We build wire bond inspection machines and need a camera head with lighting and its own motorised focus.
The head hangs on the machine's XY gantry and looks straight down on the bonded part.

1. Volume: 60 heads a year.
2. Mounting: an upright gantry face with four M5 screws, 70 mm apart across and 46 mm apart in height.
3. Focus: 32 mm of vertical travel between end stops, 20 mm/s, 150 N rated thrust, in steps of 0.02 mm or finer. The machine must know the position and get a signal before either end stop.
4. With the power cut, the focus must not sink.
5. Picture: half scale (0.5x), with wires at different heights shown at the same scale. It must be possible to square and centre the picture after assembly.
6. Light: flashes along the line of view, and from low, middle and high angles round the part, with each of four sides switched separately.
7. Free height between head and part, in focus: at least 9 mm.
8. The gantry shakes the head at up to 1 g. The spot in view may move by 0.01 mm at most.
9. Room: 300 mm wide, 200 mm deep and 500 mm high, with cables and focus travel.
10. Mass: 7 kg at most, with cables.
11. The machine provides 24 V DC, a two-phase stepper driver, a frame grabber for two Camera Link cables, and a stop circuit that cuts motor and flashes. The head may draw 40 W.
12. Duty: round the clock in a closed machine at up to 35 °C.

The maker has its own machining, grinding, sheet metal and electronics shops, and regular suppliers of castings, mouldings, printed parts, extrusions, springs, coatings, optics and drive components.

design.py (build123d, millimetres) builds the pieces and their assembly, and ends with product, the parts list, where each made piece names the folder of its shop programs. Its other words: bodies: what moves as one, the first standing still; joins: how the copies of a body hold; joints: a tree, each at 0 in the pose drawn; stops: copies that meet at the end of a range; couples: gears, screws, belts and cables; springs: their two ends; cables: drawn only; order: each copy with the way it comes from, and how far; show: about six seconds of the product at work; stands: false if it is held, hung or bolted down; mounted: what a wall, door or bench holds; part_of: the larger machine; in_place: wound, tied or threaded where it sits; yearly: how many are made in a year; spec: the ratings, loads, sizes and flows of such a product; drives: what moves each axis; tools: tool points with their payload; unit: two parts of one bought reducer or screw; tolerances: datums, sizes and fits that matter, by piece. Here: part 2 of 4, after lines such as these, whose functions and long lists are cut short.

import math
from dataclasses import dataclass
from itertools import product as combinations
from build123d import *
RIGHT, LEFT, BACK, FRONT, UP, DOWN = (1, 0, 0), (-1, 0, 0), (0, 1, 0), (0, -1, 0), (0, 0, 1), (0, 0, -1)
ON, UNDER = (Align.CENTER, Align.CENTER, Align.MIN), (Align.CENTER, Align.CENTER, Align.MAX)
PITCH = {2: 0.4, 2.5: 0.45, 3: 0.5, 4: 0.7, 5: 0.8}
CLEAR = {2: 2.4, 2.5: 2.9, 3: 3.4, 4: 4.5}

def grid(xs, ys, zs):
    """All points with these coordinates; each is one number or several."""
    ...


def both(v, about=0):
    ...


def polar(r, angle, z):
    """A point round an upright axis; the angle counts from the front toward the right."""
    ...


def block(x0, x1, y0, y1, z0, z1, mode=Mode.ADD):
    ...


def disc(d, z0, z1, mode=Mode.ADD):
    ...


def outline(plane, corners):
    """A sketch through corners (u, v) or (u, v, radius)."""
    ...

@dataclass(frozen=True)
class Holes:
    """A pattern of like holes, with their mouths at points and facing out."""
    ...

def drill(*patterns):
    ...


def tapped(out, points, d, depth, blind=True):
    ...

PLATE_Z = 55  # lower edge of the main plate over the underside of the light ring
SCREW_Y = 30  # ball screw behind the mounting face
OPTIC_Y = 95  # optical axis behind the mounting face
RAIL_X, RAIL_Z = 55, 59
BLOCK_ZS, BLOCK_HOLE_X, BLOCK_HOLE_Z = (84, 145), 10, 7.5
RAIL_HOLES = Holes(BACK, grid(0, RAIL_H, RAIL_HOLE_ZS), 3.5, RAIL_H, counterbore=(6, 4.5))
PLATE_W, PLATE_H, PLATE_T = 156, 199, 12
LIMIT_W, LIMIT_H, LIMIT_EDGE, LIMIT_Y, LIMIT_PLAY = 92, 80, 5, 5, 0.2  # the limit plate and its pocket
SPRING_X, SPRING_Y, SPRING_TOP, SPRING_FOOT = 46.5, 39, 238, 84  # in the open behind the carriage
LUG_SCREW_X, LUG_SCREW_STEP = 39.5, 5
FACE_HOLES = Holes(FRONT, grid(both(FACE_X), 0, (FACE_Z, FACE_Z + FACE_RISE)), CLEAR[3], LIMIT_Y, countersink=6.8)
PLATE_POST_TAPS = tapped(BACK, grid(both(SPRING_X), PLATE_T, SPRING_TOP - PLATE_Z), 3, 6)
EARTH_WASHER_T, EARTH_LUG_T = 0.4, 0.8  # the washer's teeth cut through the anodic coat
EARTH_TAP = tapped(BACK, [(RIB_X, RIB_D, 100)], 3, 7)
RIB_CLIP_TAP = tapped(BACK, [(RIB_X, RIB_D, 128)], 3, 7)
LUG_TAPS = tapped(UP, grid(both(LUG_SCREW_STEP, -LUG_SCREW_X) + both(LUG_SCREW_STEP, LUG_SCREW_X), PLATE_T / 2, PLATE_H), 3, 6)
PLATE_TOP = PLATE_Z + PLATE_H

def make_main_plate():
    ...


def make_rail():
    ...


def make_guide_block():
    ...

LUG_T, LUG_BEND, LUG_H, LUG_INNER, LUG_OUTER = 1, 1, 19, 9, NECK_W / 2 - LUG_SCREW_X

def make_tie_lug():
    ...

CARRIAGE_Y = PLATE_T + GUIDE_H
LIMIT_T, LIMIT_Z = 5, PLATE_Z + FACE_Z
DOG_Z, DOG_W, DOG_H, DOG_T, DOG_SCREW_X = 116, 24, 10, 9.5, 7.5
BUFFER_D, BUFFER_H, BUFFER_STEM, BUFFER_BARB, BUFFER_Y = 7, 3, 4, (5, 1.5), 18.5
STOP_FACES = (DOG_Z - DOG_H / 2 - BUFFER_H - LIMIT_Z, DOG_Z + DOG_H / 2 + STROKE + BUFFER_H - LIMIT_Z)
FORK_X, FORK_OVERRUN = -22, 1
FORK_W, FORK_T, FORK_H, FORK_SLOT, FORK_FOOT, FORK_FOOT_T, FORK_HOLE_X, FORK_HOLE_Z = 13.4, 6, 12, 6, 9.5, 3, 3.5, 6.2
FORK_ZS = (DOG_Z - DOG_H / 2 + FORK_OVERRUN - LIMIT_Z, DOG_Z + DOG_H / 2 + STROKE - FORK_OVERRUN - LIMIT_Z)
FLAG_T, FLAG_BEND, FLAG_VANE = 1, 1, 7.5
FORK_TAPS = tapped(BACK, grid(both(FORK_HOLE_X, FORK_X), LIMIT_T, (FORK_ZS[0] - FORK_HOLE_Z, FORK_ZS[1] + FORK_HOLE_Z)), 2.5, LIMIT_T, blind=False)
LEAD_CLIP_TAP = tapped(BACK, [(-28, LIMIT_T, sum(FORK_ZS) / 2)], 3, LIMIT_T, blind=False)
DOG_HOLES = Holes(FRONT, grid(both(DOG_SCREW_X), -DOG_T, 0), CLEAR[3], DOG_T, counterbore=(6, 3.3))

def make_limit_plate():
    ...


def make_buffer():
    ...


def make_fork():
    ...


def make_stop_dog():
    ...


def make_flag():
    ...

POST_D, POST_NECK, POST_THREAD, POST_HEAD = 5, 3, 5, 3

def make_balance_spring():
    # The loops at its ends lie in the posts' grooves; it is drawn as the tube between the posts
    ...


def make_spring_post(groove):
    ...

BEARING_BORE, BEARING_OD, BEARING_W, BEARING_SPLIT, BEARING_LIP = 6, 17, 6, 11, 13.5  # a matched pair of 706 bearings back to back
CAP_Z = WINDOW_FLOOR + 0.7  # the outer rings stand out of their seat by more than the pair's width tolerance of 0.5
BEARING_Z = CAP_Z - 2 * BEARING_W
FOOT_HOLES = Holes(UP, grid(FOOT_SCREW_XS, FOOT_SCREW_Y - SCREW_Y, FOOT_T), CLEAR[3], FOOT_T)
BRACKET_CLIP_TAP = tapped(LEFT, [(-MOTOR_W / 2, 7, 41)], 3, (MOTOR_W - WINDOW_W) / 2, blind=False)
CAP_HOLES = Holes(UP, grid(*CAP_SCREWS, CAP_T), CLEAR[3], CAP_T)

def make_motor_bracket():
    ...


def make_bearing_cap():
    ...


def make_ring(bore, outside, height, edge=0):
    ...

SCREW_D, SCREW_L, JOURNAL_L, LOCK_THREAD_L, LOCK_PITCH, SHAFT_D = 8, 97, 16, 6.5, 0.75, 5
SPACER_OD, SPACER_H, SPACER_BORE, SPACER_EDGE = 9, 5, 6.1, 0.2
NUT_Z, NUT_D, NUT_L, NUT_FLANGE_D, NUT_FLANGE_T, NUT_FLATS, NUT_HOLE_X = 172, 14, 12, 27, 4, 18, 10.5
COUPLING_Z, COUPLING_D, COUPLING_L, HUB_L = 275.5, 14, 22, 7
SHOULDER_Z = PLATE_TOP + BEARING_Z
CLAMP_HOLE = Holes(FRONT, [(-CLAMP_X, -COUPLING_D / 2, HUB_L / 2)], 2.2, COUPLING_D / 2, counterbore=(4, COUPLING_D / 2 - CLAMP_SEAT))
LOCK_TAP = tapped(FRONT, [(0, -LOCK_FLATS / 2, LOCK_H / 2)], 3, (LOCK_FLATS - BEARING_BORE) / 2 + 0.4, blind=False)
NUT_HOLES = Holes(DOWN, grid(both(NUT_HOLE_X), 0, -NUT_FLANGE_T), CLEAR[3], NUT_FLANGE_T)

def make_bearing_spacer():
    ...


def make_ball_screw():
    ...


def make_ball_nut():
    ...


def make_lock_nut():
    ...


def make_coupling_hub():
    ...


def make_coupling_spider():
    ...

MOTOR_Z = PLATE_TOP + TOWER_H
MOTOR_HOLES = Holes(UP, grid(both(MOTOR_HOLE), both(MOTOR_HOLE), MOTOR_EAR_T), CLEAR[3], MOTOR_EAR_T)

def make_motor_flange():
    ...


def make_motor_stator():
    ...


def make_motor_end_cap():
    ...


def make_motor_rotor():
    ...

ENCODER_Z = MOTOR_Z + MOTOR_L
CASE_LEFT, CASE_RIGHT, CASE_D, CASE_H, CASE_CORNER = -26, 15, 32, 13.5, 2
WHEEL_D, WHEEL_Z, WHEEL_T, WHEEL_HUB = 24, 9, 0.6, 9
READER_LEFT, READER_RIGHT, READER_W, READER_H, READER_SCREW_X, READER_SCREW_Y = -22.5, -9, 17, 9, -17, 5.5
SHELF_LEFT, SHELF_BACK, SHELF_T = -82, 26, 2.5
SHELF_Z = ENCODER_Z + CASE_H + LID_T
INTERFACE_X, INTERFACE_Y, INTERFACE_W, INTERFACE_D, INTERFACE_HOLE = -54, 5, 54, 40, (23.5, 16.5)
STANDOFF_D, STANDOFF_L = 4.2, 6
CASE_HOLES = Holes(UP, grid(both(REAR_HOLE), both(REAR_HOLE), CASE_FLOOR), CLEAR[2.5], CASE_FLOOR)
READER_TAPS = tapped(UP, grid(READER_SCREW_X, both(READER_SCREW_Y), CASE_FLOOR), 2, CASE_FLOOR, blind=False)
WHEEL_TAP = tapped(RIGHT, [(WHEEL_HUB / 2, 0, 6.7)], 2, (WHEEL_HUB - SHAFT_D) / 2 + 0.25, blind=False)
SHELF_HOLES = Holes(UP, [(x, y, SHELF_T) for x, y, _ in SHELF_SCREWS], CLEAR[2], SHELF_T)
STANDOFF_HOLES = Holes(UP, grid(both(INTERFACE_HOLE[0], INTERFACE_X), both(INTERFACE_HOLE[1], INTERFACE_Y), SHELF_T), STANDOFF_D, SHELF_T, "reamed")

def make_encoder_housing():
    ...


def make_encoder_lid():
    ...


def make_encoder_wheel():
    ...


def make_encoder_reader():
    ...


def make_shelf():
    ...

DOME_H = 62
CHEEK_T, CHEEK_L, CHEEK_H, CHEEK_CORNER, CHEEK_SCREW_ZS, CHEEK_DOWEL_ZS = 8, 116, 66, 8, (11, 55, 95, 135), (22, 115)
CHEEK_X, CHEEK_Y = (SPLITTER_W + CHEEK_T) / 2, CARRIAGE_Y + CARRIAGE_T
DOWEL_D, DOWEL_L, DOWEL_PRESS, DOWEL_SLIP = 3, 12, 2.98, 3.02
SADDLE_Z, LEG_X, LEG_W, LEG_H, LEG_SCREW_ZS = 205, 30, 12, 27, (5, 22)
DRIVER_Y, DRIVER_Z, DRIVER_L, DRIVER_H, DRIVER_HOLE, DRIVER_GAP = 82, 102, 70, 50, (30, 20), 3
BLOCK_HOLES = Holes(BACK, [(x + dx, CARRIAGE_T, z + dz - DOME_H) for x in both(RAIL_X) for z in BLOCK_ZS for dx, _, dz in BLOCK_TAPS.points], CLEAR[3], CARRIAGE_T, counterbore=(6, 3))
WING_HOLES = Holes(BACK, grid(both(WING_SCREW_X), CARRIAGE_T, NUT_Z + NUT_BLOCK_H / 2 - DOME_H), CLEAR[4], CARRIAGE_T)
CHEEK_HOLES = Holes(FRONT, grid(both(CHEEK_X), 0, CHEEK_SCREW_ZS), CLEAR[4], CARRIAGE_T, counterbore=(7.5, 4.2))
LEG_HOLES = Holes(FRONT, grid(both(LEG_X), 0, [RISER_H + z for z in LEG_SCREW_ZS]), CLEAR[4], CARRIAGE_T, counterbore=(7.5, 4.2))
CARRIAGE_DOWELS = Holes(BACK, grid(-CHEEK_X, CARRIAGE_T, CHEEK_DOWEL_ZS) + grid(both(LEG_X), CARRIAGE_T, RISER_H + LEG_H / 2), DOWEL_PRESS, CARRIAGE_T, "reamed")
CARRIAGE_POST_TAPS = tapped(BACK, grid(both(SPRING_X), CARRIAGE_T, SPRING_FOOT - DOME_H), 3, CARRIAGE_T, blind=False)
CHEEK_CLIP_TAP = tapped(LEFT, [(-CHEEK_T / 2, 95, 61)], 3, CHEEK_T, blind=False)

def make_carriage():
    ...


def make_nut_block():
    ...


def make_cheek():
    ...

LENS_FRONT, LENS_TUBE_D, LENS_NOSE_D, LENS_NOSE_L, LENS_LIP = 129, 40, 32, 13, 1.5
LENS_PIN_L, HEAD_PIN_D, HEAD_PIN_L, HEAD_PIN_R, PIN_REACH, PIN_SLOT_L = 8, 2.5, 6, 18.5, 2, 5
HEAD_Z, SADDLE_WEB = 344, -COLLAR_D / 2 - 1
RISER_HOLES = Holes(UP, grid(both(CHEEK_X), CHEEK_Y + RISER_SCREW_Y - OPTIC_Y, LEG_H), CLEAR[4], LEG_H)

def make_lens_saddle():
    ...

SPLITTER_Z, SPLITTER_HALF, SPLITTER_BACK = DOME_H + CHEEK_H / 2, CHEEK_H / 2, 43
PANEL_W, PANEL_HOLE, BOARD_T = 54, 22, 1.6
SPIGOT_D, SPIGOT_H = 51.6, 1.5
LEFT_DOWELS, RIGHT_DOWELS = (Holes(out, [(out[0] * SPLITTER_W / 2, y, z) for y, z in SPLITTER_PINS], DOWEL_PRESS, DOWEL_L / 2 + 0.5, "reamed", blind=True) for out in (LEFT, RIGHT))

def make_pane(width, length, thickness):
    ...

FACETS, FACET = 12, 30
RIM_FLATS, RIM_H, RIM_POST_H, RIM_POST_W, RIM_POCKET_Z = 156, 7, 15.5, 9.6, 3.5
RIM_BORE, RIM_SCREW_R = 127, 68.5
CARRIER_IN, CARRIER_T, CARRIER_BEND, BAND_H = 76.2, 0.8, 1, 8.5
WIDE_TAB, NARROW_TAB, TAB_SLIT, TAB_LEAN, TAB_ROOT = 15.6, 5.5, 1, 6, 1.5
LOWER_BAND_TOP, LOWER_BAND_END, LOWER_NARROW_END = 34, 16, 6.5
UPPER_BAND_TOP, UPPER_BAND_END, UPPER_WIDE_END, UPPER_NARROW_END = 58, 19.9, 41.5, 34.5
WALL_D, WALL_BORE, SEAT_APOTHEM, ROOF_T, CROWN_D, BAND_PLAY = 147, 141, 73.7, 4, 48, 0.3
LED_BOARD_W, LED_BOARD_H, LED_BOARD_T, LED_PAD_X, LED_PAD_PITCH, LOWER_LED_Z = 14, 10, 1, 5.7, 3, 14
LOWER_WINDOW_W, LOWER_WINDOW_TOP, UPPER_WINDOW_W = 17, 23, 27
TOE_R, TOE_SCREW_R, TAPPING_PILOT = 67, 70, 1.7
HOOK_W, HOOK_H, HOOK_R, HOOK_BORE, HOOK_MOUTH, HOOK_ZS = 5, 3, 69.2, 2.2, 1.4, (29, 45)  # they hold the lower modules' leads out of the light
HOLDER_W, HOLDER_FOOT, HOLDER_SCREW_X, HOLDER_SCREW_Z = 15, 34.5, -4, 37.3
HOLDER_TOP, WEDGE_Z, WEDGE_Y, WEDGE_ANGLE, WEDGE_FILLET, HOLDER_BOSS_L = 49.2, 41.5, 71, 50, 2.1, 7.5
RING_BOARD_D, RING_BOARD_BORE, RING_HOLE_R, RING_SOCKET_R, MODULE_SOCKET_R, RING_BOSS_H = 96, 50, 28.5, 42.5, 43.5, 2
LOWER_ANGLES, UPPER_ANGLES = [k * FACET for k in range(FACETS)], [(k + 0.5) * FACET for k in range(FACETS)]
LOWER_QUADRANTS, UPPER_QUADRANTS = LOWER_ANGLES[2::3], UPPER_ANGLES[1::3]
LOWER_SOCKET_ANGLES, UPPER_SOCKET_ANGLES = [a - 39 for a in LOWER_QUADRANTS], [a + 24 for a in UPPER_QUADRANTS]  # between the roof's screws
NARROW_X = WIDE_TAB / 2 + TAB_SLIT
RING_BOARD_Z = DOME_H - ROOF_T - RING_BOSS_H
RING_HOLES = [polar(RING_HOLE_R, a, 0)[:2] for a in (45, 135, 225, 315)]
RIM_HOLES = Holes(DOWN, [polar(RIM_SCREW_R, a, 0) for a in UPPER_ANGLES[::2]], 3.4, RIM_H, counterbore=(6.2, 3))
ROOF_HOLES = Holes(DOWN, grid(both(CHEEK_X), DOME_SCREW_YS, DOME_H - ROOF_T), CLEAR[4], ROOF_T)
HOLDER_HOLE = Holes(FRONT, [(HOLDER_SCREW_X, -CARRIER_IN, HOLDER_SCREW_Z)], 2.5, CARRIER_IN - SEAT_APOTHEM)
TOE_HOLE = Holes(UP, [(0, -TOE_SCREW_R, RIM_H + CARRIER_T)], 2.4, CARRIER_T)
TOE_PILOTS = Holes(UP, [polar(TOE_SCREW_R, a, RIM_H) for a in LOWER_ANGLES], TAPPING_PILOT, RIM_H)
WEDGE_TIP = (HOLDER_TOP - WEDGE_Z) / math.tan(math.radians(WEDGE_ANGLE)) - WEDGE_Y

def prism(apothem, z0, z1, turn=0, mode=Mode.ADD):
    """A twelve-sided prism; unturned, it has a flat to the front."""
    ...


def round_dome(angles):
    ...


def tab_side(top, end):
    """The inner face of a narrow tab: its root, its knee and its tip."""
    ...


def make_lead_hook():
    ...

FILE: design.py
def make_dome_frame():
    ceiling, wall, bore = DOME_H - ROOF_T, WALL_D / 2, WALL_BORE / 2
    with BuildPart() as dome:
        revolve(outline(Plane.XZ, [(0, RIM_H), (wall, RIM_H), (wall, ceiling), (wall - ROOF_T, DOME_H), (0, DOME_H)]), Axis.Z)
        prism(CARRIER_IN - BAND_PLAY, LOWER_BAND_TOP - BAND_H, LOWER_BAND_TOP)
        prism(SEAT_APOTHEM, LOWER_BAND_TOP, UPPER_BAND_TOP, FACET / 2)
        prism(CARRIER_IN - BAND_PLAY, UPPER_BAND_TOP - BAND_H, UPPER_BAND_TOP, FACET / 2)
        revolve(outline(Plane.XZ, [(0, RIM_H), (bore, RIM_H), (bore, ceiling, 6), (0, ceiling)]), Axis.Z, mode=Mode.SUBTRACT)
        disc(SPIGOT_D, DOME_H, DOME_H + SPIGOT_H)
        disc(CROWN_D, ceiling, DOME_H + SPIGOT_H, Mode.SUBTRACT)
        with round_dome(LOWER_ANGLES):
            block(*both(LOWER_WINDOW_W / 2), -CARRIER_IN, 2 - bore, RIM_H, LOWER_WINDOW_TOP, Mode.SUBTRACT)
        with round_dome(UPPER_ANGLES):
            with Locations(Plane((HOLDER_SCREW_X, -SEAT_APOTHEM, HOLDER_SCREW_Z), z_dir=BACK)):
                Cylinder(2.8, HOLDER_BOSS_L, align=ON)
                Cylinder(TAPPING_PILOT / 2, HOLDER_BOSS_L, align=ON, mode=Mode.SUBTRACT)
            block(*both(UPPER_WINDOW_W / 2), -CARRIER_IN, 4 - bore, WEDGE_Z - WEDGE_FILLET + 0.2, UPPER_BAND_TOP - BAND_H, Mode.SUBTRACT)
        hook = make_lead_hook()
        with Locations(*[Rot(0, 0, a - FACET) * Pos(0, 0, z) for a in LOWER_QUADRANTS for z in HOOK_ZS]):
            add(hook)
        with Locations(*[(x, y, RIM_H) for x, y, _ in RIM_HOLES.points]):
            Cylinder(3.75, 12, align=ON)
            Cylinder(1.15, 10.5, align=ON, mode=Mode.SUBTRACT)
        with Locations(*[(x, y, RING_BOARD_Z) for x, y in RING_HOLES]):
            Cylinder(2.8, RING_BOSS_H, align=ON)
            Cylinder(TAPPING_PILOT / 2, RING_BOSS_H + ROOF_T, align=ON, mode=Mode.SUBTRACT)
        block(*both(5.5, RING_SOCKET_R), *both(14), ceiling, DOME_H, Mode.SUBTRACT)
        drill(ROOF_HOLES)
    return dome.part


def make_dome_rim():
    apothem = RIM_FLATS / 2
    post = apothem * math.tan(math.radians(FACET / 2)) - RIM_POST_W / 2
    with BuildPart() as rim:
        prism(apothem, 0, RIM_POST_H)
        disc(WALL_D + 0.5, RIM_H, RIM_POST_H, Mode.SUBTRACT)
        disc(RIM_BORE, 0, RIM_H, Mode.SUBTRACT)
        with round_dome(LOWER_ANGLES):
            block(*both(post), -apothem, -WALL_BORE / 2, RIM_H, RIM_POST_H, Mode.SUBTRACT)
            for side in (1, -1):
                block(side * (NARROW_X - 0.4), side * (NARROW_X + NARROW_TAB + 0.4), -apothem, -WALL_D / 2, RIM_POCKET_Z, RIM_H, Mode.SUBTRACT)
        drill(RIM_HOLES, TOE_PILOTS)
    return rim.part


def make_carrier(top, end, wide_end, narrow_end, feet=False):
    """A quadrant of three facets; a wide tab and two leaning narrow tabs hang from the band at each. The wide tabs may end in feet, bent inward."""
    outer, foot, lean = CARRIER_IN + CARRIER_T, top - BAND_H, math.radians(TAB_LEAN)
    root, knee, tip = tab_side(top, narrow_end)

    def band_side(apothem, radius):
        corner = (apothem * math.tan(math.radians(FACET / 2)), -apothem, radius)
        last = Vector(end, -apothem).rotate(Axis.Z, FACET)
        return [(-last.X, last.Y), (-corner[0], *corner[1:]), corner, (last.X, last.Y)]

    with BuildPart(mode=Mode.PRIVATE) as tabs:
        if feet:
            extrude(outline(Plane.YZ, [root, (-CARRIER_IN, wide_end + CARRIER_T, CARRIER_BEND), (-TOE_R, wide_end + CARRIER_T), (-TOE_R, wide_end),
                                       (-outer, wide_end, CARRIER_BEND + CARRIER_T), (-outer, foot)]), WIDE_TAB / 2, both=True)
            drill(TOE_HOLE)
        else:
            block(*both(WIDE_TAB / 2), -outer, -CARRIER_IN, wide_end, foot)
        narrow = [root, (*knee, CARRIER_BEND), tip, (tip[0] - CARRIER_T * math.cos(lean), tip[1] - CARRIER_T * math.sin(lean)),
                  (-outer, knee[1] - CARRIER_T * math.tan(lean / 2), CARRIER_BEND + CARRIER_T), (-outer, foot)]
        for x in (NARROW_X, -NARROW_X - NARROW_TAB):
            extrude(outline(Plane.YZ.offset(x), narrow), NARROW_TAB, dir=RIGHT)
    with BuildPart() as carrier:
        extrude(outline(Plane.XY.offset(foot), band_side(outer, CARRIER_BEND + CARRIER_T) + band_side(CARRIER_IN, CARRIER_BEND)[::-1]), BAND_H, dir=UP)
        with round_dome((-FACET, 0, FACET)):
            add(tabs.part)
    return carrier.part


def make_lower_carrier():
    return make_carrier(LOWER_BAND_TOP, LOWER_BAND_END, RIM_H, LOWER_NARROW_END, feet=True)


def make_upper_carrier():
    return make_carrier(UPPER_BAND_TOP, UPPER_BAND_END, UPPER_WIDE_END, UPPER_NARROW_END)


def make_led_holder():
    with BuildPart() as holder:
        extrude(outline(Plane.YZ, [(-CARRIER_IN, HOLDER_FOOT), (-SEAT_APOTHEM, HOLDER_FOOT), (-SEAT_APOTHEM, WEDGE_Z, WEDGE_FILLET), (-WEDGE_Y, WEDGE_Z),
                                   (WEDGE_TIP, HOLDER_TOP, 0.3), (-CARRIER_IN, HOLDER_TOP)]), HOLDER_W / 2, both=True)
        drill(HOLDER_HOLE)
    return holder.part


# ---------------------------------------------------------------- folding mirror; origin: where the optical axis turns into the camera's
CAMERA_Z = 371
HEAD_LEFT, HEAD_RIGHT, HEAD_D, HEAD_TOP, HEAD_FOOT = -21, 42, 46, 23, HEAD_Z - CAMERA_Z
FOLD_MIRROR, MIRROR_ROOM, BEAM_D, CAMERA_BEAM_D = (25, 35, 5), (28, 38, 3.2), 26, 22
JAW_SCREW_XS, JAW_SCREW_Z = (25, 34), HEAD_FOOT + 5
JAW_H, JAW_SLIT, CROSS_SLIT = 9, 3, 1  # the lens's nose reaches 3 past the slits into the whole bore, and shuts out light and dust
COVER_L, COVER_T, COVER_SCREW_X, COVER_SCREW_YS = 54, 4, 18.5, (-15, 9)
# The cover stands on three adjusting screws, and disc springs under its four cap screws pull it down with 300 N. A foam gasket seals the gap, through 0.3 degree of tilt either way
COVER_GAP, GASKET_T, GASKET_L, ADJUSTER_Y, ADJUSTER_L = 1.4, 2, 43, 23.5, 6
STACK_BORE, STACK_D, STACK_H, STACK_SEAT = 3.2, 6, 1.9, (6.5, 1.5)  # five disc springs 6 x 3.2 x 0.3 in series, 2.25 high when free
# The springs bend the cover, so the mirror is bonded with flexible epoxy on three small pads only, and stays flat
MIRROR_PAD_D, MIRROR_PAD_X, MIRROR_PAD_Y, MIRROR_RELIEF = 4, 7, 11, 0.5
ADAPTER_D, ADAPTER_L, ADAPTER_EDGE, ADAPTER_NECK_D, ADAPTER_NECK_L, SET_SCREW_X = 43, 8, 0.5, 34, 1.5, 29.5
ADAPTER_SEAT, ADAPTER_SPIGOT, ADAPTER_SPIGOT_L, ADAPTER_BORE = 28, 27.97, 17, 20
# The set screws' cones bear on the inner flank of a V groove: they draw the adapter home, and keep it captive while the camera is turned square
VEE_DEPTH, VEE_ROOT, VEE_OFFSET, SET_SCREW_L, SET_SCREW_TIP = 1.5, 0.2, 0.3, 10, 0.4
VEE_Z = SET_SCREW_X + VEE_OFFSET - HEAD_RIGHT
SET_SCREW_R = ADAPTER_SPIGOT / 2 - VEE_DEPTH + VEE_OFFSET + SET_SCREW_TIP / 2 + SET_SCREW_L
MOUNT_D, MOUNT_PITCH, MOUNT_L, MOUNT_RELIEF = 25.4, 0.794, 4, (24.2, 1.2)  # C mount, 1 inch x 32
PURGE_ANGLE, PURGE_Z = -15, 4.5  # a screw shuts the hole through which the sensor is blown clean
SLOPE_OUT = (-math.sqrt(0.5), 0, math.sqrt(0.5))
SLOPE_LIFT = FOLD_MIRROR[2] - COVER_GAP
SLOPE = Plane(Vector(SLOPE_OUT) * SLOPE_LIFT, x_dir=FRONT, z_dir=SLOPE_OUT)
SLOPE_RISE = SLOPE_LIFT * math.sqrt(2)
LENS_SOCKET = Holes(DOWN, [(0, 0, HEAD_FOOT)], LENS_NOSE_D, LENS_NOSE_L + 0.5, "bored")
HEAD_PIN_HOLE = Holes(DOWN, [(0, HEAD_PIN_R, HEAD_FOOT)], HEAD_PIN_D - 0.02, HEAD_PIN_L - PIN_REACH + 0.5, "reamed", blind=True)
BEAM_HOLE = Holes(DOWN, [(0, 0, HEAD_FOOT)], BEAM_D, CAMERA_BEAM_D / 2 - HEAD_FOOT)
ADAPTER_SOCKET = Holes(RIGHT, [(HEAD_RIGHT, 0, 0)], ADAPTER_SEAT, ADAPTER_SPIGOT_L + 0.5, "bored")
CAMERA_BEAM_HOLE = Holes(RIGHT, [(HEAD_RIGHT, 0, 0)], CAMERA_BEAM_D, HEAD_RIGHT)
JAW_HOLES = Holes(FRONT, grid(JAW_SCREW_XS, -HEAD_D / 2, JAW_SCREW_Z), CLEAR[3], (HEAD_D - JAW_SLIT) / 2, counterbore=(6, 3.2))
JAW_TAPS = Holes(BACK, grid(JAW_SCREW_XS, HEAD_D / 2, JAW_SCREW_Z), 3, (HEAD_D - JAW_SLIT) / 2, "tapped", counterbore=(4, 12))
COVER_TAPS = tapped(SLOPE_OUT, [tuple(SLOPE.from_local_coords(p)) for p in grid(both(COVER_SCREW_X), COVER_SCREW_YS, 0)], 3, 5.5)
TOP_SET_TAP = tapped(UP, [(SET_SCREW_X, 0, HEAD_TOP)], 4, HEAD_TOP - ADAPTER_SEAT / 2 + 1, blind=False)
BACK_SET_TAP = tapped(BACK, [(SET_SCREW_X, HEAD_D / 2, 0)], 4, (HEAD_D - ADAPTER_SEAT) / 2 + 1, blind=False)
COVER_HOLES = Holes(UP, grid(both(COVER_SCREW_X), COVER_SCREW_YS, COVER_T), CLEAR[3], COVER_T, counterbore=STACK_SEAT)
ADJUSTER_TAPS = tapped(UP, [*grid(both(COVER_SCREW_X), -ADJUSTER_Y, COVER_T), (0, ADJUSTER_Y, COVER_T)], 3, COVER_T, blind=False)
GASKET_HOLES = Holes(UP, grid(both(COVER_SCREW_X), COVER_SCREW_YS, GASKET_T), CLEAR[3], GASKET_T)
PURGE_TAP = tapped(polar(1, PURGE_ANGLE, 0), [polar(ADAPTER_D / 2, PURGE_ANGLE, PURGE_Z)], 2, 6)
PURGE_HOLE = Holes(PURGE_TAP.out, PURGE_TAP.points, PURGE_TAP.drill, (ADAPTER_D - ADAPTER_BORE) / 2 + 0.2)


def make_mirror_block():
    with BuildPart() as head:
        extrude(outline(Plane.XZ, [(HEAD_LEFT, HEAD_FOOT), (HEAD_RIGHT, HEAD_FOOT), (HEAD_RIGHT, HEAD_TOP), (HEAD_TOP - SLOPE_RISE, HEAD_TOP),
                                   (HEAD_LEFT, HEAD_LEFT + SLOPE_RISE)]), HEAD_D / 2, both=True)
        with BuildSketch(SLOPE):
            RectangleRounded(*MIRROR_ROOM)
        extrude(amount=-SLOPE_LIFT - 0.5, mode=Mode.SUBTRACT)
        drill(LENS_SOCKET, BEAM_HOLE, ADAPTER_SOCKET, CAMERA_BEAM_HOLE)
        block(0, HEAD_RIGHT, *both(JAW_SLIT / 2), HEAD_FOOT, HEAD_FOOT + JAW_H, Mode.SUBTRACT)
        block(HEAD_LEFT, HEAD_RIGHT, -HEAD_D / 2, 0, HEAD_FOOT + JAW_H, HEAD_FOOT + JAW_H + CROSS_SLIT, Mode.SUBTRACT)
        drill(JAW_HOLES, JAW_TAPS, HEAD_PIN_HOLE, COVER_TAPS, TOP_SET_TAP, BACK_SET_TAP)
    return head.part


def make_mirror_cover():
    with BuildPart() as cover:
        with BuildSketch():
            RectangleRounded(HEAD_D, COVER_L, 2)
        extrude(amount=COVER_T)
        with BuildSketch():
            RectangleRounded(*MIRROR_ROOM)
            with Locations(*grid(both(MIRROR_PAD_X), -MIRROR_PAD_Y, 0), (0, MIRROR_PAD_Y)):
                Circle(MIRROR_PAD_D / 2, mode=Mode.SUBTRACT)
        extrude(amount=MIRROR_RELIEF, mode=Mode.SUBTRACT)
        drill(COVER_HOLES, ADJUSTER_TAPS)
    return cover.part


def make_mirror_gasket():
    with BuildPart() as gasket:
        with BuildSketch():
            RectangleRounded(HEAD_D, GASKET_L, 2)
            RectangleRounded(*MIRROR_ROOM, mode=Mode.SUBTRACT)
        extrude(amount=GASKET_T)
        drill(GASKET_HOLES)
    return gasket.part


def make_camera_adapter():
    """Along z from the face that bears on the mirror block."""
    bore, spigot, neck, flange, edge = ADAPTER_BORE / 2, ADAPTER_SPIGOT / 2, ADAPTER_NECK_D / 2, ADAPTER_D / 2, ADAPTER_EDGE
    mount, relief, thread, tip = MOUNT_D / 2, MOUNT_RELIEF[0] / 2, ADAPTER_L + MOUNT_RELIEF[1], ADAPTER_L + MOUNT_L
    with BuildPart() as adapter:
        revolve(outline(Plane.XZ, [
            (bore, -ADAPTER_SPIGOT_L), (spigot - edge, -ADAPTER_SPIGOT_L), (spigot, edge - ADAPTER_SPIGOT_L),
            (spigot, VEE_Z - VEE_DEPTH), (spigot - VEE_DEPTH, VEE_Z, VEE_ROOT), (spigot, VEE_Z + VEE_DEPTH), (spigot, 0, 0.2),
            (neck, 0), (neck, ADAPTER_NECK_L, 0.2), (flange - edge, ADAPTER_NECK_L), (flange, ADAPTER_NECK_L + edge), (flange, ADAPTER_L - edge), (flange - edge, ADAPTER_L),
            (relief, ADAPTER_L), (relief, thread), (mount, thread), (mount, tip - edge), (mount - edge, tip), (bore, tip)]), Axis.Z)
        drill(PURGE_HOLE, PURGE_TAP)
    return adapter.part


# ---------------------------------------------------------------- camera and its cooling; origin: middle of the camera's mount face
CAMERA_X, CAMERA_L, CAMERA_W = HEAD_RIGHT + ADAPTER_L, 38, 44
SENSOR_DEPTH = 17.5  # C mount flange distance
FAN_W, FAN_T, FAN_HOLE, FAN_HUB, FAN_BLADES = 30, 10, 12, 15, 7
SINK_L, UPPER_SINK_H, LOWER_SINK_H = 34, 6, 15
SINK_BASE, SINK_SLOT, SINK_SLOT_YS = 2, 3.4, (-16.5, -7.5, -2.5, 2.5, 7.5, 16.5)
SHROUD_T, SHROUD_SCREW_X, SHROUD_EDGE = 1.5, 13.5, 3
DATA_ZS, DATA_Y, DATA_SCREW_Y, POWER_Y, POWER_Z = (2.5, -16), -4, 9.5, 14, 2
FAN_GRID = (both(FAN_HOLE), both(FAN_HOLE))
CAMERA_TOP_TAPS, CAMERA_FOOT_TAPS = (tapped(out, grid(both(FAN_HOLE, SINK_L / 2), both(FAN_HOLE), out[2] * CAMERA_W / 2), 2.5, 6) for out in (UP, DOWN))
JACK_TAPS = tapped(RIGHT, grid(CAMERA_L, both(DATA_SCREW_Y, DATA_Y), DATA_ZS), 2, 4.5)
SIDE_TAP = tapped(FRONT, [(5, -CAMERA_W / 2, 10)], 2.5, 5)  # the camera's own mounting thread takes the foot of the cable tie
SHROUD_FOOT, SHROUD_TOP = -CAMERA_W / 2 - LOWER_SINK_H, CAMERA_W / 2 + UPPER_SINK_H
SHROUD_HOLES = Holes(UP, grid(both(SHROUD_SCREW_X), (SHROUD_FOOT + SHROUD_EDGE, SHROUD_TOP - SHROUD_EDGE), SHROUD_T), CLEAR[2], SHROUD_T)
TIE_HOLE = Holes(UP, [(x - SINK_L / 2, z, SHROUD_T) for x, _, z in SIDE_TAP.points], CLEAR[2.5], SHROUD_T)


def sink_holes(height):
    """The fan screws' holes, and the shroud screws' threads in the front and the back wall."""
    wall = CAMERA_W / 2 - SINK_SLOT_YS[-1] - SINK_SLOT / 2
    walls = [tapped(out, grid(both(SHROUD_SCREW_X), out[1] * CAMERA_W / 2, height - SHROUD_EDGE), 2, wall + 1, blind=False) for out in (FRONT, BACK)]
    return Holes(UP, grid(*FAN_GRID, height), CLEAR[2.5], height), *walls


def make_heat_sink(height):
    with BuildPart() as sink:
        Box(SINK_L, CAMERA_W, height, align=ON)
        with Locations(*grid(0, SINK_SLOT_YS, SINK_BASE)):
            Box(SINK_L, SINK_SLOT, height, align=ON, mode=Mode.SUBTRACT)
        drill(*sink_holes(height))
    return sink.part


def make_upper_heat_sink():
    return make_heat_sink(UPPER_SINK_H)


def make_lower_heat_sink():
    return make_heat_sink(LOWER_SINK_H)


def make_shroud():
    with BuildPart() as shroud:
        with BuildSketch():
            with Locations((0, (SHROUD_FOOT + SHROUD_TOP) / 2)):
                RectangleRounded(SINK_L, SHROUD_TOP - SHROUD_FOOT, 1)
        extrude(amount=SHROUD_T)
        drill(SHROUD_HOLES, TIE_HOLE)
    return shroud.part


def make_camera():
    with BuildPart() as camera:
        block(0, CAMERA_L, *both(CAMERA_W / 2), *both(CAMERA_W / 2))
        chamfer(camera.edges().group_by(Axis.X)[-1], 0.8)
        drill(Holes(LEFT, [(0, 0, 0)], ADAPTER_BORE, SENSOR_DEPTH, counterbore=(MOUNT_D, MOUNT_L + 1.5)), CAMERA_TOP_TAPS, CAMERA_FOOT_TAPS, SIDE_TAP, JACK_TAPS)
        for z in DATA_ZS:
            block(CAMERA_L - 4.2, CAMERA_L, *both(6.6, DATA_Y), *both(1.6, z), Mode.SUBTRACT)
        drill(Holes(RIGHT, [(CAMERA_L, POWER_Y, POWER_Z)], 7, 5))
    return camera.part


def make_fan():
    with BuildPart() as fan:
        with BuildSketch():
            RectangleRounded(FAN_W, FAN_W, 2)
            Circle(FAN_W / 2 - 1, mode=Mode.SUBTRACT)
        extrude(amount=FAN_T)
        disc(FAN_HUB, 0, FAN_T - 0.5)
        for angle in (45, 135):
            Box(FAN_W - 1, 1.5, 1.2, rotation=(0, 0, angle), align=ON)
        with Locations((0, 0, FAN_T / 2 + 0.5)):
            with PolarLocations(FAN_HUB / 2 + 2, FAN_BLADES):
                Box(6.4, 7.5, 0.7, rotation=(45, 0, 0))
        drill(Holes(UP, grid(*FAN_GRID, FAN_T), CLEAR[2.5], FAN_T))
    return fan.part


# ---------------------------------------------------------------- circuit boards; parts on +z
# Sockets: reference, series, ways, x, y, turn on the board. No two on a board are alike, so no plug fits a wrong one
INTERFACE_SOCKETS = {"host": ("J1", "PHD", 28, 2, 0, 0), "limits": ("J2", "PH", 4, 13.5, 15.5, 0), "encoder": ("J3", "PH", 5, 13, -9, 0), "power": ("J4", "XH", 2, -2.5, -15, 0),
                     "control": ("J5", "PH", 7, 11, -15.5, 0), "probe": ("J6", "PH", 3, 3, 15.5, 0), "lamp": ("J7", "PH", 2, -24, 2.5, 90), "jumper": ("J8", "pins", 3, -18.5, 9.5, 0)}
DRIVER_SOCKETS = {"power": ("J1", "XH side", 2, 15, 18, 180), "control": ("J2", "PH side", 7, 0, 19.5, 180), "dome": ("J3", "GH side", 14, DRIVER_Y - OPTIC_Y, -21, 0),
                  "panel": ("J4", "PH side", 2, -29.5, -7, 270), "thermistor": ("J5", "GH side", 2, 18, -21, 0), "camera": ("J6", "PH side", 4, -17.5, 19.5, 180),
                  "fans": ("J7", "PH side", 3, -29.5, 6, 270)}
SERIES = {  # JST and Molex headers with their plugs: length for each way, length over that, depth, height
    "PHD": (1, 1.9, 5, 9), "PH": (2, 1.9, 4.5, 8), "XH": (2.5, 2.4, 5.75, 9.8), "PH side": (2, 3.9, 9, 5.5), "XH side": (2.5, 2.4, 11.5, 6.1), "GH side": (1.25, 3.25, 7, 4.3),
    "PicoBlade": (1.25, 1.75, 3.2, 7), "PicoBlade side": (1.25, 1.75, 6, 3.4), "pins": (2.54, 0, 2.54, 8.5)}
PANEL_PADS = ((-2, -19), (2, -19))


def make_board(width, depth, holes, hole_d, thickness=BOARD_T):
    with BuildPart() as board:
        with BuildSketch():
            RectangleRounded(width, depth, 1)
            with Locations(*holes):
                Circle(hole_d / 2, mode=Mode.SUBTRACT)
        extrude(amount=thickness)
    return board.part


def corners(x, y):
    return [p[:2] for p in grid(both(x), both(y), 0)]


def make_interface_board():
    return make_board(INTERFACE_W, INTERFACE_D, corners(*INTERFACE_HOLE), 2.7)


def make_driver_board():
    return make_board(DRIVER_L, DRIVER_H, corners(*DRIVER_HOLE), 3.2)


def make_axial_panel():
    return make_board(PANEL_W, PANEL_W, corners(PANEL_HOLE, PANEL_HOLE), 3.2)


def make_led_board():
    return make_pane(LED_BOARD_W, LED_BOARD_H, LED_BOARD_T)


def make_ring_board():
    with BuildPart() as board:
        with BuildSketch():
            Circle(RING_BOARD_D / 2)
            Circle(RING_BOARD_BORE / 2, mode=Mode.SUBTRACT)
            with Locations(*RING_HOLES):
                Circle(1.2, mode=Mode.SUBTRACT)
        extrude(amount=BOARD_T)
    return board.part


def make_socket(length, depth, height):
    """A shrouded, keyed header with its plug in it."""
    with BuildPart() as socket:
        Box(length, depth, height * 0.75, align=ON)
        Box(length - 1, depth - 1, height, align=ON)
    return socket.part


def make_header(series, ways):
    each, over, depth, height = SERIES[series]
    return make_socket(each * ways + over, depth, height)


# ---------------------------------------------------------------- plugs and ties; most plugs point along z from where the cable enters
BRAID_D, DATA_PLUG_L, CAMERA_PLUG_L, CAMERA_PLUG_EAR, POWER_PLUG_L, SLEEVE_L = 11, 37, 20, 8, 12, 14
OUTLET_Y, OUTLET_ANGLE, OUTLET_L = 1.5, 45, 6.5  # the camera plugs' outlets turn to the front, so that their cables double back on three diameters
OUTLET_AT = Pos(CAMERA_PLUG_L, OUTLET_Y) * Rot(0, 0, -OUTLET_ANGLE)
CLIP_T, CLIP_W, CLIP_POST_L, CLIP_POST_STUD = 1, 9, 20, 6
LOOP_BORE, FORK_LEAD_D, MOTOR_PLUG_L = 8, 2, 24
TIE_W, TIE_T, TIE_FOOT_T, BUNDLE_W, BUNDLE_T = 2.5, 1, 3, 24.5, 12.5
MOUNT_TIE_H, MOUNT_TIE_SPAN = 16.5, 31  # the braids pass it at a slant, one behind the other
LENS_TIE_ZS, LENS_TIE_ROOM = (180, 312), 5  # on the barrel and on the tube
CLIP_HOLE = Holes(UP, [(0, 0, 2 * CLIP_T)], CLEAR[3], 2 * CLIP_T)
CLIP_POST_TAP = tapped(UP, [(0, 0, CLIP_POST_L)], 3, 8)


def make_data_plug():
    with BuildPart() as plug:
        disc(BRAID_D + 2.5, 0, 15)
        block(*both(6.3), *both(9.5), 15, DATA_PLUG_L)
        chamfer(plug.edges().filter_by(Axis.Z).filter_by(lambda e: e.center().Z > 15), 1.2)
        block(*both(2), *both(6), DATA_PLUG_L - 4, DATA_PLUG_L, Mode.SUBTRACT)
        block(*both(0.6), *both(5), DATA_PLUG_L - 4, DATA_PLUG_L - 0.5)
        with Locations(*grid(0, both(7.7), DATA_PLUG_L)):
            Cylinder(1, 1, align=ON)
    return plug.part


def make_camera_plug():
    """SDR 26 plug, along x from the camera's back, with a moulded elbow for its cable."""
    with BuildPart() as plug:
        extrude(outline(Plane.XY, [(0, -12), (CAMERA_PLUG_EAR, -12), (CAMERA_PLUG_EAR, -7.5), (CAMERA_PLUG_L, -7.5), (CAMERA_PLUG_L, 7.5),
                                   (CAMERA_PLUG_EAR, 7.5), (CAMERA_PLUG_EAR, 12), (0, 12)]), 6, both=True)
        boot = (BRAID_D + 0.5) / 2
        revolve(outline(Plane(OUTLET_AT), [(-boot, 0), (OUTLET_L, 0), (OUTLET_L, boot), (-boot, boot, boot - 0.25)]), Axis.X.located(OUTLET_AT))
        block(-4, 0, *both(6.5), *both(1.5))
        drill(Holes(RIGHT, grid(CAMERA_PLUG_EAR, both(DATA_SCREW_Y), 0), 2.2, CAMERA_PLUG_EAR))
    return plug.part


def make_power_plug():
    with BuildPart() as plug:
        disc(7.03, -4.5, 0)
        disc(10, 0, POWER_PLUG_L)
    return plug.part


def make_harness_plug():
    """Two blocks of eighteen contacts, a sleeve over the braid, and a strain relief arm with a strap round the cable."""
    with BuildPart() as plug:
        disc(BRAID_D + 1.5, 0, SLEEVE_L)
        disc(BRAID_D, 0, SLEEVE_L / 2, Mode.SUBTRACT)
        block(-16, 6.5, *both(12), SLEEVE_L, SLEEVE_L + 10)
        for x in (-4.5, 2.5):
            block(*both(3, x), *both(11), SLEEVE_L + 10, SLEEVE_L + 22)
        block(6.5, 8, *both(2), SLEEVE_L + 2, SLEEVE_L + 16)
        extrude(outline(Plane.XZ, [(-13, SLEEVE_L), (-15.5, SLEEVE_L), (-15.5, -7.5), (-7.5, -21), (-6, -20), (-13, -7)]), 6, both=True)
        block(-13.5, -8, *both(5), -5, SLEEVE_L)
        with Locations(Plane((-15.5, 0, 11), z_dir=LEFT), Plane((-11.5, 0, -14), z_dir=(-0.86, 0, -0.51))):
            Cylinder(2.2, 3, align=ON)
        with BuildSketch(Plane((0.5, 0, -13.5), x_dir=(-0.85, 0, -0.53), z_dir=(0.53, 0, -0.85))):
            Circle(BRAID_D / 2 + TIE_T)
            Rectangle(10, 8, align=(Align.MIN, Align.CENTER))
            Circle(BRAID_D / 2, mode=Mode.SUBTRACT)
        extrude(amount=TIE_W / 2, both=True)
    return plug.part


def make_probe_plug():
    with BuildPart() as plug:
        Cone(2.6, 3.9, 20, align=ON)
        with Locations(Plane((-3.5, 0, 18), z_dir=(1, 0, 0.6))):
            Cylinder(3.8, 11, align=ON)
    return plug.part


def make_bundle_tie():
    """A tie pulled tight round two braids that lie side by side."""
    with BuildPart() as tie:
        with BuildSketch():
            SlotOverall(BUNDLE_W + 2 * TIE_T, BUNDLE_T + 2 * TIE_T)
            with Locations((BUNDLE_W / 2 + 2.5, 0)):
                Rectangle(4, 4)
            SlotOverall(BUNDLE_W, BUNDLE_T, mode=Mode.SUBTRACT)
        extrude(amount=TIE_W / 2, both=True)
    return tie.part


def make_lens_tie(d):
    """A tie round the lens, and round the leads that run down its back."""
    with BuildPart() as tie:
        for r, mode in ((d / 2 + TIE_T, Mode.ADD), (d / 2, Mode.SUBTRACT)):
            angle = math.degrees(math.acos(d / (d + 2 * LENS_TIE_ROOM)))
            x, y, _ = polar(r, 180 - angle, 0)
            disc(2 * r, *both(TIE_W / 2), mode)
            extrude(outline(Plane.XY, [(x, y), (0, r * r / y, r - d / 2 + 3), (-x, y)]), TIE_W / 2, both=True, mode=mode)
    return tie.part


def make_mount_tie():
    """A tie on a screwed foot, which lies on z = 0 with its hole at the origin."""
    with BuildPart() as tie:
        block(-5, 4, -3.5, 3.5, 0, TIE_FOOT_T)
        block(-5, -2, -16, 0, 0, TIE_FOOT_T - TIE_T)
        with BuildSketch(Plane.YZ.offset(-6)):
            with Locations((-14, TIE_FOOT_T - TIE_T + MOUNT_TIE_SPAN / 2)):
                RectangleRounded(MOUNT_TIE_H + 2 * TIE_T, MOUNT_TIE_SPAN + 2 * TIE_T, BRAID_D / 2 + TIE_T)
                RectangleRounded(MOUNT_TIE_H, MOUNT_TIE_SPAN, BRAID_D / 2, mode=Mode.SUBTRACT)
        extrude(amount=TIE_W)
        drill(Holes(UP, [(0, 0, TIE_FOOT_T)], CLEAR[2.5], TIE_FOOT_T))
    return tie.part


def clip_middle(bore):
    """The middle of a P-clip's loop."""
    return bore / 2 + 6, 0, bore / 2 + CLIP_T


def make_cable_clip(bore):
    """A P-clip on z = 0, with its screw hole at the origin."""
    reach, _, middle = clip_middle(bore)
    with BuildPart() as clip:
        with BuildSketch(Plane.XZ):
            with Locations((-CLIP_W / 2, 0)):
                Rectangle(CLIP_W / 2 + reach, 2 * CLIP_T, align=Align.MIN)
            with Locations((reach, middle)):
                Circle(middle)
                Circle(bore / 2, mode=Mode.SUBTRACT)
        extrude(amount=CLIP_W / 2, both=True)
        drill(CLIP_HOLE)
    return clip.part


def make_clip_post():
    with BuildPart() as post:
        with BuildSketch():
            RegularPolygon(5.5 / 2, 6, major_radius=False)
        extrude(amount=CLIP_POST_L)
        disc(3, -CLIP_POST_STUD, 0)
        drill(CLIP_POST_TAP)
    return post.part


def make_earth_lug():
    with BuildPart() as lug:
        disc(6, 0, EARTH_LUG_T)
        block(*both(1.5), 0, 6, 0, EARTH_LUG_T)
        block(*both(1.5), 4, 10, 0, 3)
        disc(3.2, 0, EARTH_LUG_T, Mode.SUBTRACT)
    return lug.part


# ---------------------------------------------------------------- standard screws; origin: under the head
CAP_HEAD = {2: (3.8, 1.5), 2.5: (4.5, 2), 3: (5.5, 2.5), 4: (7, 3)}  # head and key
PAN_HEAD = {2: (4, 1.6), 2.2: (4.2, 1.8), 2.5: (5, 2.1), 2.9: (5.5, 2.4), 3: (5.6, 2.4)}  # head and its height


def key_socket(key, top, depth):
    with BuildPart(mode=Mode.PRIVATE) as socket:
        with BuildSketch(Plane.XY.offset(top)):
            RegularPolygon(key / 2, 6, major_radius=False)
        extrude(amount=-depth)
    add(socket.part, mode=Mode.SUBTRACT)


def make_cap_screw(d, length):
    head, key = CAP_HEAD[d]
    with BuildPart() as screw:
        revolve(outline(Plane.XZ, [(0, -length), (0.38 * d, -length), (d / 2, 0.12 * d - length), (d / 2, 0), (head / 2, 0), (head / 2, 0.9 * d), (head / 2 - 0.1 * d, d), (0, d)]), Axis.Z)
        key_socket(key, d, 0.55 * d)
    return screw.part


def make_pan_screw(d, length):
    head, height = PAN_HEAD[d]
    tip, taper = (0.38 * d, 0.12 * d) if d in PITCH else (0.1 * d, 0.8 * d)
    with BuildPart() as screw:
        revolve(outline(Plane.XZ, [(0, -length), (tip, -length), (d / 2, taper - length), (d / 2, 0), (head / 2, 0), (head / 2, height, height / 2), (0, height)]), Axis.Z)
        with Locations((0, 0, height)):
            for angle in (0, 90):
                Box(head / 2, d / 5, height / 2, rotation=(0, 0, angle), align=UNDER, mode=Mode.SUBTRACT)
    return screw.part


def make_face_screw():
    with BuildPart() as screw:
        revolve(outline(Plane.XZ, [(0, -10), (1.2, -10), (1.5, -9.7), (1.5, -1.86), (3.36, 0), (0, 0)]), Axis.Z)
        key_socket(2, 0, 1.3)
    return screw.part


def make_set_screw(d, length, tip=0):
    """With a flat point, or a cone that ends in a small tip."""
    with BuildPart() as screw:
        disc(d, -length, 0)
        chamfer(screw.edges().group_by(Axis.Z)[0], (d - tip) / 2 if tip else 0.12 * d)
        key_socket(d / 2, 0, 0.75 * d)
    return screw.part


def make_pin(d, length):
    with BuildPart() as pin:
        disc(d, 0, length)
        chamfer(pin.edges().filter_by(GeomType.CIRCLE), 0.3)
    return pin.part


# ---------------------------------------------------------------- places
PLATE_AT = Pos(0, 0, PLATE_Z)
LIMIT_AT = Pos(0, LIMIT_Y, LIMIT_Z)
BRACKET_AT = Pos(0, SCREW_Y, PLATE_TOP)
CAP_AT = BRACKET_AT * Pos(0, 0, CAP_Z)
LOCK_AT = CAP_AT * Pos(0, 0, SPACER_H)
MOTOR_AT = Pos(0, SCREW_Y, MOTOR_Z)
ENCODER_AT = Pos(0, SCREW_Y, ENCODER_Z)
SHELF_AT = Pos(0, SCREW_Y, SHELF_Z)
INTERFACE_AT = SHELF_AT * Pos(INTERFACE_X, INTERFACE_Y, SHELF_T - STANDOFF_L) * Rot(180, 0, 0)

HUB_ATS = [Pos(0, SCREW_Y, COUPLING_Z), Pos(0, SCREW_Y, COUPLING_Z + COUPLING_L) * Rot(0, 0, 150) * Rot(0, 180, 0)]
LUG_ATS = [Pos(side * LUG_SCREW_X, PLATE_T / 2, PLATE_TOP) * Rot(0, 0, 90 - 90 * side) for side in (-1, 1)]
RAIL_ATS = [Pos(x, PLATE_T, RAIL_Z) for x in both(RAIL_X)]
CARRIAGE_AT = Pos(0, CARRIAGE_Y, DOME_H)
DOG_AT = Pos(0, CARRIAGE_Y - FLAG_T, DOG_Z)
NUT_AT = Pos(0, SCREW_Y, NUT_Z)
CHEEK_ATS = [Pos(x, CHEEK_Y, DOME_H) for x in both(CHEEK_X)]
EARTH_ATS = [PLATE_AT * Plane(EARTH_TAP.points[0], x_dir=LEFT, z_dir=BACK).location, CHEEK_ATS[0] * Plane(CHEEK_CLIP_TAP.points[0], x_dir=FRONT, z_dir=LEFT).location]
CLIP_POST_ATS = [PLATE_AT * Plane(RIB_CLIP_TAP.points[0], x_dir=RIGHT, z_dir=BACK).location, EARTH_ATS[1] * Pos(0, 0, EARTH_WASHER_T + EARTH_LUG_T)]
LOOP_CLIP_ATS = [at * Pos(0, 0, CLIP_POST_L) for at in CLIP_POST_ATS]
HARNESS_CLIP_AT = BRACKET_AT * Plane(BRACKET_CLIP_TAP.points[0], x_dir=(0, -0.6, 0.8), z_dir=LEFT).location
LEAD_CLIP_AT = LIMIT_AT * Plane(LEAD_CLIP_TAP.points[0], x_dir=LEFT, z_dir=BACK).location
SADDLE_AT = Pos(0, OPTIC_Y, SADDLE_Z)
SPLITTER_AT = Pos(0, OPTIC_Y, SPLITTER_Z)
PANEL_AT = Plane((0, OPTIC_Y + SPLITTER_BACK + BOARD_T, SPLITTER_Z), x_dir=RIGHT, z_dir=FRONT).location
DRIVER_AT = Plane((-CHEEK_X - CHEEK_T / 2 - DRIVER_GAP, DRIVER_Y, DRIVER_Z), x_dir=FRONT, z_dir=LEFT).location
DOME_AT = Pos(0, OPTIC_Y, 0)
RING_AT = DOME_AT * Pos(0, 0, RING_BOARD_Z) * Rot(0, 180, 0)
LOWER_SOCKET_ATS, UPPER_SOCKET_ATS = ([DOME_AT * Rot(0, 0, a) * Pos(0, -MODULE_SOCKET_R, RING_BOARD_Z - BOARD_T) * Rot(0, 180, 0) for a in angles]
                                      for angles in (LOWER_SOCKET_ANGLES, UPPER_SOCKET_ANGLES))
HOLDER_ATS = [DOME_AT * Rot(0, 0, a) for a in UPPER_ANGLES]
LOWER_LED = Plane((0, -CARRIER_IN, LOWER_LED_Z), x_dir=LEFT, z_dir=BACK).location
UPPER_LED = Plane((0, (WEDGE_TIP - WEDGE_Y) / 2, (WEDGE_Z + HOLDER_TOP) / 2), x_dir=LEFT, z_dir=(0, math.sin(math.radians(WEDGE_ANGLE)), -math.cos(math.radians(WEDGE_ANGLE)))).location
HEAD_AT = Pos(0, OPTIC_Y, CAMERA_Z)
COVER_AT = HEAD_AT * SLOPE.location * Pos(0, 0, COVER_GAP)
ADAPTER_AT = HEAD_AT * Pos(HEAD_RIGHT, 0, 0) * Rot(0, 90, 0)
CAMERA_AT = Pos(CAMERA_X, OPTIC_Y, CAMERA_Z)
SINK_ATS = [CAMERA_AT * Pos(SINK_L / 2, 0, 0) * Rot(turn, 0, 0) * Pos(0, 0, CAMERA_W / 2) for turn in (0, 180)]
SHROUD_ATS = [CAMERA_AT * Pos(SINK_L / 2, 0, 0) * Rot(0, 0, turn) * Rot(90, 0, 0) * Pos(0, 0, CAMERA_W / 2) for turn in (0, 180)]
MOUNT_TIE_AT = SHROUD_ATS[0] * Pos(*TIE_HOLE.points[0])
FAN_PLUG_AT = SHROUD_ATS[0] * Pos(-6, 3, SHROUD_T)


def socket_at(board, socket):
    x, y, turn = socket[3:]
    return board * Pos(x, y, BOARD_T) * Rot(0, 0, turn)


def aimed(start, way):
    """Where a plug lies whose cable enters at start."""
    return Plane(start, x_dir=Vector(BACK).cross(Vector(way)), z_dir=way).location


# The loose ends of the harness: where the cable enters each plug, and the way that the plug points
HARNESS_END = ((-94, 8, 287), (-0.85, 0, 0.53))
UPPER_DATA_END = ((-48, 3, 368), (-0.22, 0, 0.98))
LOWER_DATA_END = ((-80, 58, 302), (-0.06, -0.6, -0.8))
PROBE_END = ((-89, 36, 160), (-0.24, 0, -0.97))
LAMP_END = ((-78, 30, 340), DOWN)
LIMIT_JOINT = ((-24, 14, 290), DOWN)
BUNDLE_AT = Plane((-45, 7, 290.5), x_dir=(-4, 0, 5), z_dir=(-5, 0, -4)).location  # it holds the upper data cable to the harness
MOTOR_JOINT = ((-43, 26, 361), (0.4, 0, -0.92))

if __name__ == "__main__":
    def each(places, piece):
        return [place * piece for place in places]

    def on_board(board, holes, lift=BOARD_T):
        return [board * Pos(x, y, lift) for x, y in holes]

    top_socket = {name: socket_at(INTERFACE_AT, s) * make_header(*s[1:3]) for name, s in INTERFACE_SOCKETS.items()}
    side_socket = {name: socket_at(DRIVER_AT, s) * make_header(*s[1:3]) for name, s in DRIVER_SOCKETS.items()}
    bearings = [BRACKET_AT * Pos(0, 0, BEARING_Z + k * BEARING_W) for k in range(2)]
    stops = [LIMIT_AT * Pos(0, BUFFER_Y - LIMIT_Y, z) * Rot(turn, 0, 0) for z, turn in zip(STOP_FACES, (0, 180))]
    forks = [LIMIT_AT * Pos(FORK_X, LIMIT_T, z) * Rot(0, turn, 0) for z, turn in zip(FORK_ZS, (180, 0))]
    fans = [at * Pos(0, 0, height) for at, height in zip(SINK_ATS, (UPPER_SINK_H, LOWER_SINK_H))]
    led_boards = [DOME_AT * Rot(0, 0, a) * LOWER_LED for a in LOWER_ANGLES] + [at * UPPER_LED for at in HOLDER_ATS]
    data_plugs = [CAMERA_AT * Pos(CAMERA_L, DATA_Y, z) for z in DATA_ZS]
    set_screws = [HEAD_AT * Plane(Vector(SET_SCREW_X, 0, 0) + Vector(out) * SET_SCREW_R, z_dir=out).location for out in (UP, BACK)]
    dowels = CARRIAGE_DOWELS.seats(CARRIAGE_AT, -7) + LEFT_DOWELS.seats(SPLITTER_AT, -DOWEL_L / 2) + RIGHT_DOWELS.seats(SPLITTER_AT, -DOWEL_L / 2)
    clips = [*LOOP_CLIP_ATS, HARNESS_CLIP_AT, LEAD_CLIP_AT]

    assembly = Compound(children=[
        PLATE_AT * make_main_plate(),  # Main plate-1
        *each(RAIL_ATS, make_rail()),  # Rail
        *each([seat for at in RAIL_ATS for seat in RAIL_HOLES.seats(at)], make_cap_screw(3, 8)),  # Rail screw
        *each([Pos(x, PLATE_T, z) for x in both(RAIL_X) for z in BLOCK_ZS], make_guide_block()),  # Guide block
        LIMIT_AT * make_limit_plate(),  # Limit plate-1
        *each(stops, make_buffer()),  # Buffer
        *each(forks, make_fork()),  # Limit fork
        *each(FORK_TAPS.seats(LIMIT_AT, FORK_FOOT_T), make_ring(2.7, 6, 0.5)),  # Fork washer
        *each(FORK_TAPS.seats(LIMIT_AT, FORK_FOOT_T + 0.5), make_cap_screw(2.5, 8)),  # Fork screw
        *each(FACE_HOLES.seats(PLATE_AT, -0.04), make_face_screw()),  # Face screw
        *each(PLATE_POST_TAPS.seats(PLATE_AT), make_spring_post(SPRING_Y - PLATE_T)),  # Long spring post
        *each(CARRIAGE_POST_TAPS.seats(CARRIAGE_AT), make_spring_post(SPRING_Y - CHEEK_Y)),  # Short spring post
        *each([Pos(x, SPRING_Y, SPRING_FOOT + POST_D / 2) for x in both(SPRING_X)], make_balance_spring()),  # Balance spring
        *each(LUG_ATS, make_tie_lug()),  # Tie lug
        *each(LUG_TAPS.seats(PLATE_AT, LUG_T), make_cap_screw(3, 6)),  # Lug screw
        *each(EARTH_ATS, make_ring(3.2, 6, EARTH_WASHER_T)),  # Earth washer
        *each([at * Pos(0, 0, EARTH_WASHER_T) for at in EARTH_ATS], make_earth_lug()),  # Earth lug
        EARTH_TAP.seats(PLATE_AT, EARTH_WASHER_T + EARTH_LUG_T)[0] * make_cap_screw(3, 6),  # Earth screw-1

        BRACKET_AT * make_motor_bracket(),  # Motor bracket-1
        *each(FOOT_HOLES.seats(BRACKET_AT), make_cap_screw(3, 12)),  # Foot screw
        *each(bearings, make_ring(BEARING_SPLIT + 0.06, BEARING_OD, BEARING_W, 0.3)),  # Bearing outer ring
        *each(bearings, make_ring(BEARING_BORE, BEARING_SPLIT, BEARING_W, 0.3)),  # Bearing inner ring
        CAP_AT * make_bearing_cap(),  # Bearing cap-1
        *each(CAP_HOLES.seats(CAP_AT), make_cap_screw(3, 10)),  # Bearing cap screw
        Pos(0, SCREW_Y, SHOULDER_Z) * make_ball_screw(),  # Ball screw-1
        CAP_AT * make_bearing_spacer(),  # Bearing spacer-1
        LOCK_AT * make_lock_nut(),  # Lock nut-1
        LOCK_TAP.seats(LOCK_AT)[0] * make_set_screw(3, 3),  # Lock screw-1
        *each(HUB_ATS, make_coupling_hub()),  # Coupling hub
        HUB_ATS[0] * make_coupling_spider(),  # Coupling spider-1
        *each([CLAMP_HOLE.seats(at)[0] for at in HUB_ATS], make_cap_screw(2, 6)),  # Coupling screw
        MOTOR_AT * make_motor_flange(),  # Motor flange-1
        MOTOR_AT * make_motor_stator(),  # Motor stator-1
        MOTOR_AT * make_motor_end_cap(),  # Motor end cap-1
        MOTOR_AT * make_motor_rotor(),  # Motor rotor-1
        *each(MOTOR_HOLES.seats(MOTOR_AT), make_cap_screw(3, 10)),  # Motor screw
        ENCODER_AT * make_encoder_housing(),  # Encoder housing-1
        *each(CASE_HOLES.seats(ENCODER_AT), make_cap_screw(2.5, 8)),  # Encoder housing screw
        ENCODER_AT * make_encoder_wheel(),  # Encoder wheel-1
        WHEEL_TAP.seats(ENCODER_AT, SHAFT_D / 2 + 3 - WHEEL_HUB / 2)[0] * make_set_screw(2, 3),  # Wheel screw-1
        ENCODER_AT * make_encoder_reader(),  # Encoder reader-1
        *each(READER_TAPS.seats(ENCODER_AT, READER_H), make_ring(2.2, 5, 0.3)),  # Reader washer
        *each(READER_TAPS.seats(ENCODER_AT, READER_H + 0.3), make_cap_screw(2, 12)),  # Reader screw
        ENCODER_AT * Pos(0, 0, CASE_H) * make_encoder_lid(),  # Encoder lid-1
        SHELF_AT * make_shelf(),  # Shelf-1
        *each(SHELF_HOLES.seats(SHELF_AT), make_cap_screw(2, 12)),  # Shelf screw
        *each([seat * Rot(180, 0, 0) for seat in STANDOFF_HOLES.seats(SHELF_AT)], make_ring(2.5, STANDOFF_D, STANDOFF_L)),  # Standoff
        INTERFACE_AT * make_interface_board(),  # Interface board-1
        *each(on_board(INTERFACE_AT, corners(*INTERFACE_HOLE)), make_pan_screw(2.5, 6)),  # Interface screw
        top_socket["host"],  # Host socket-1
        top_socket["limits"],  # Limit socket-1
        top_socket["encoder"],  # Encoder socket-1
        top_socket["power"],  # Power socket-1
        top_socket["control"],  # Control socket-1
        top_socket["probe"],  # Probe socket-1
        top_socket["lamp"],  # Lamp socket-1
        top_socket["jumper"],  # Write jumper-1

        CARRIAGE_AT * make_carriage(),  # Carriage-1
        *each(BLOCK_HOLES.seats(CARRIAGE_AT), make_cap_screw(3, 8)),  # Block screw
        Pos(0, CARRIAGE_Y, DOG_Z) * make_flag(),  # Flag-1
        DOG_AT * make_stop_dog(),  # Stop dog-1
        *each(DOG_HOLES.seats(DOG_AT), make_cap_screw(3, 12)),  # Dog screw
        NUT_AT * make_ball_nut(),  # Ball nut-1
        NUT_AT * make_nut_block(),  # Nut block-1
        *each(NUT_HOLES.seats(NUT_AT), make_cap_screw(3, 10)),  # Nut screw
        *each(WING_HOLES.seats(CARRIAGE_AT), make_cap_screw(4, 16)),  # Nut block screw
        *each(dowels, make_pin(DOWEL_D, DOWEL_L)),  # Dowel
        *each(CHEEK_ATS, make_cheek()),  # Cheek
        SADDLE_AT * make_lens_saddle(),  # Lens saddle-1
        *each(CHEEK_HOLES.seats(CARRIAGE_AT) + LEG_HOLES.seats(CARRIAGE_AT), make_cap_screw(4, 12)),  # Carriage screw
        *each(RISER_HOLES.seats(SADDLE_AT), make_cap_screw(4, 35)),  # Saddle screw
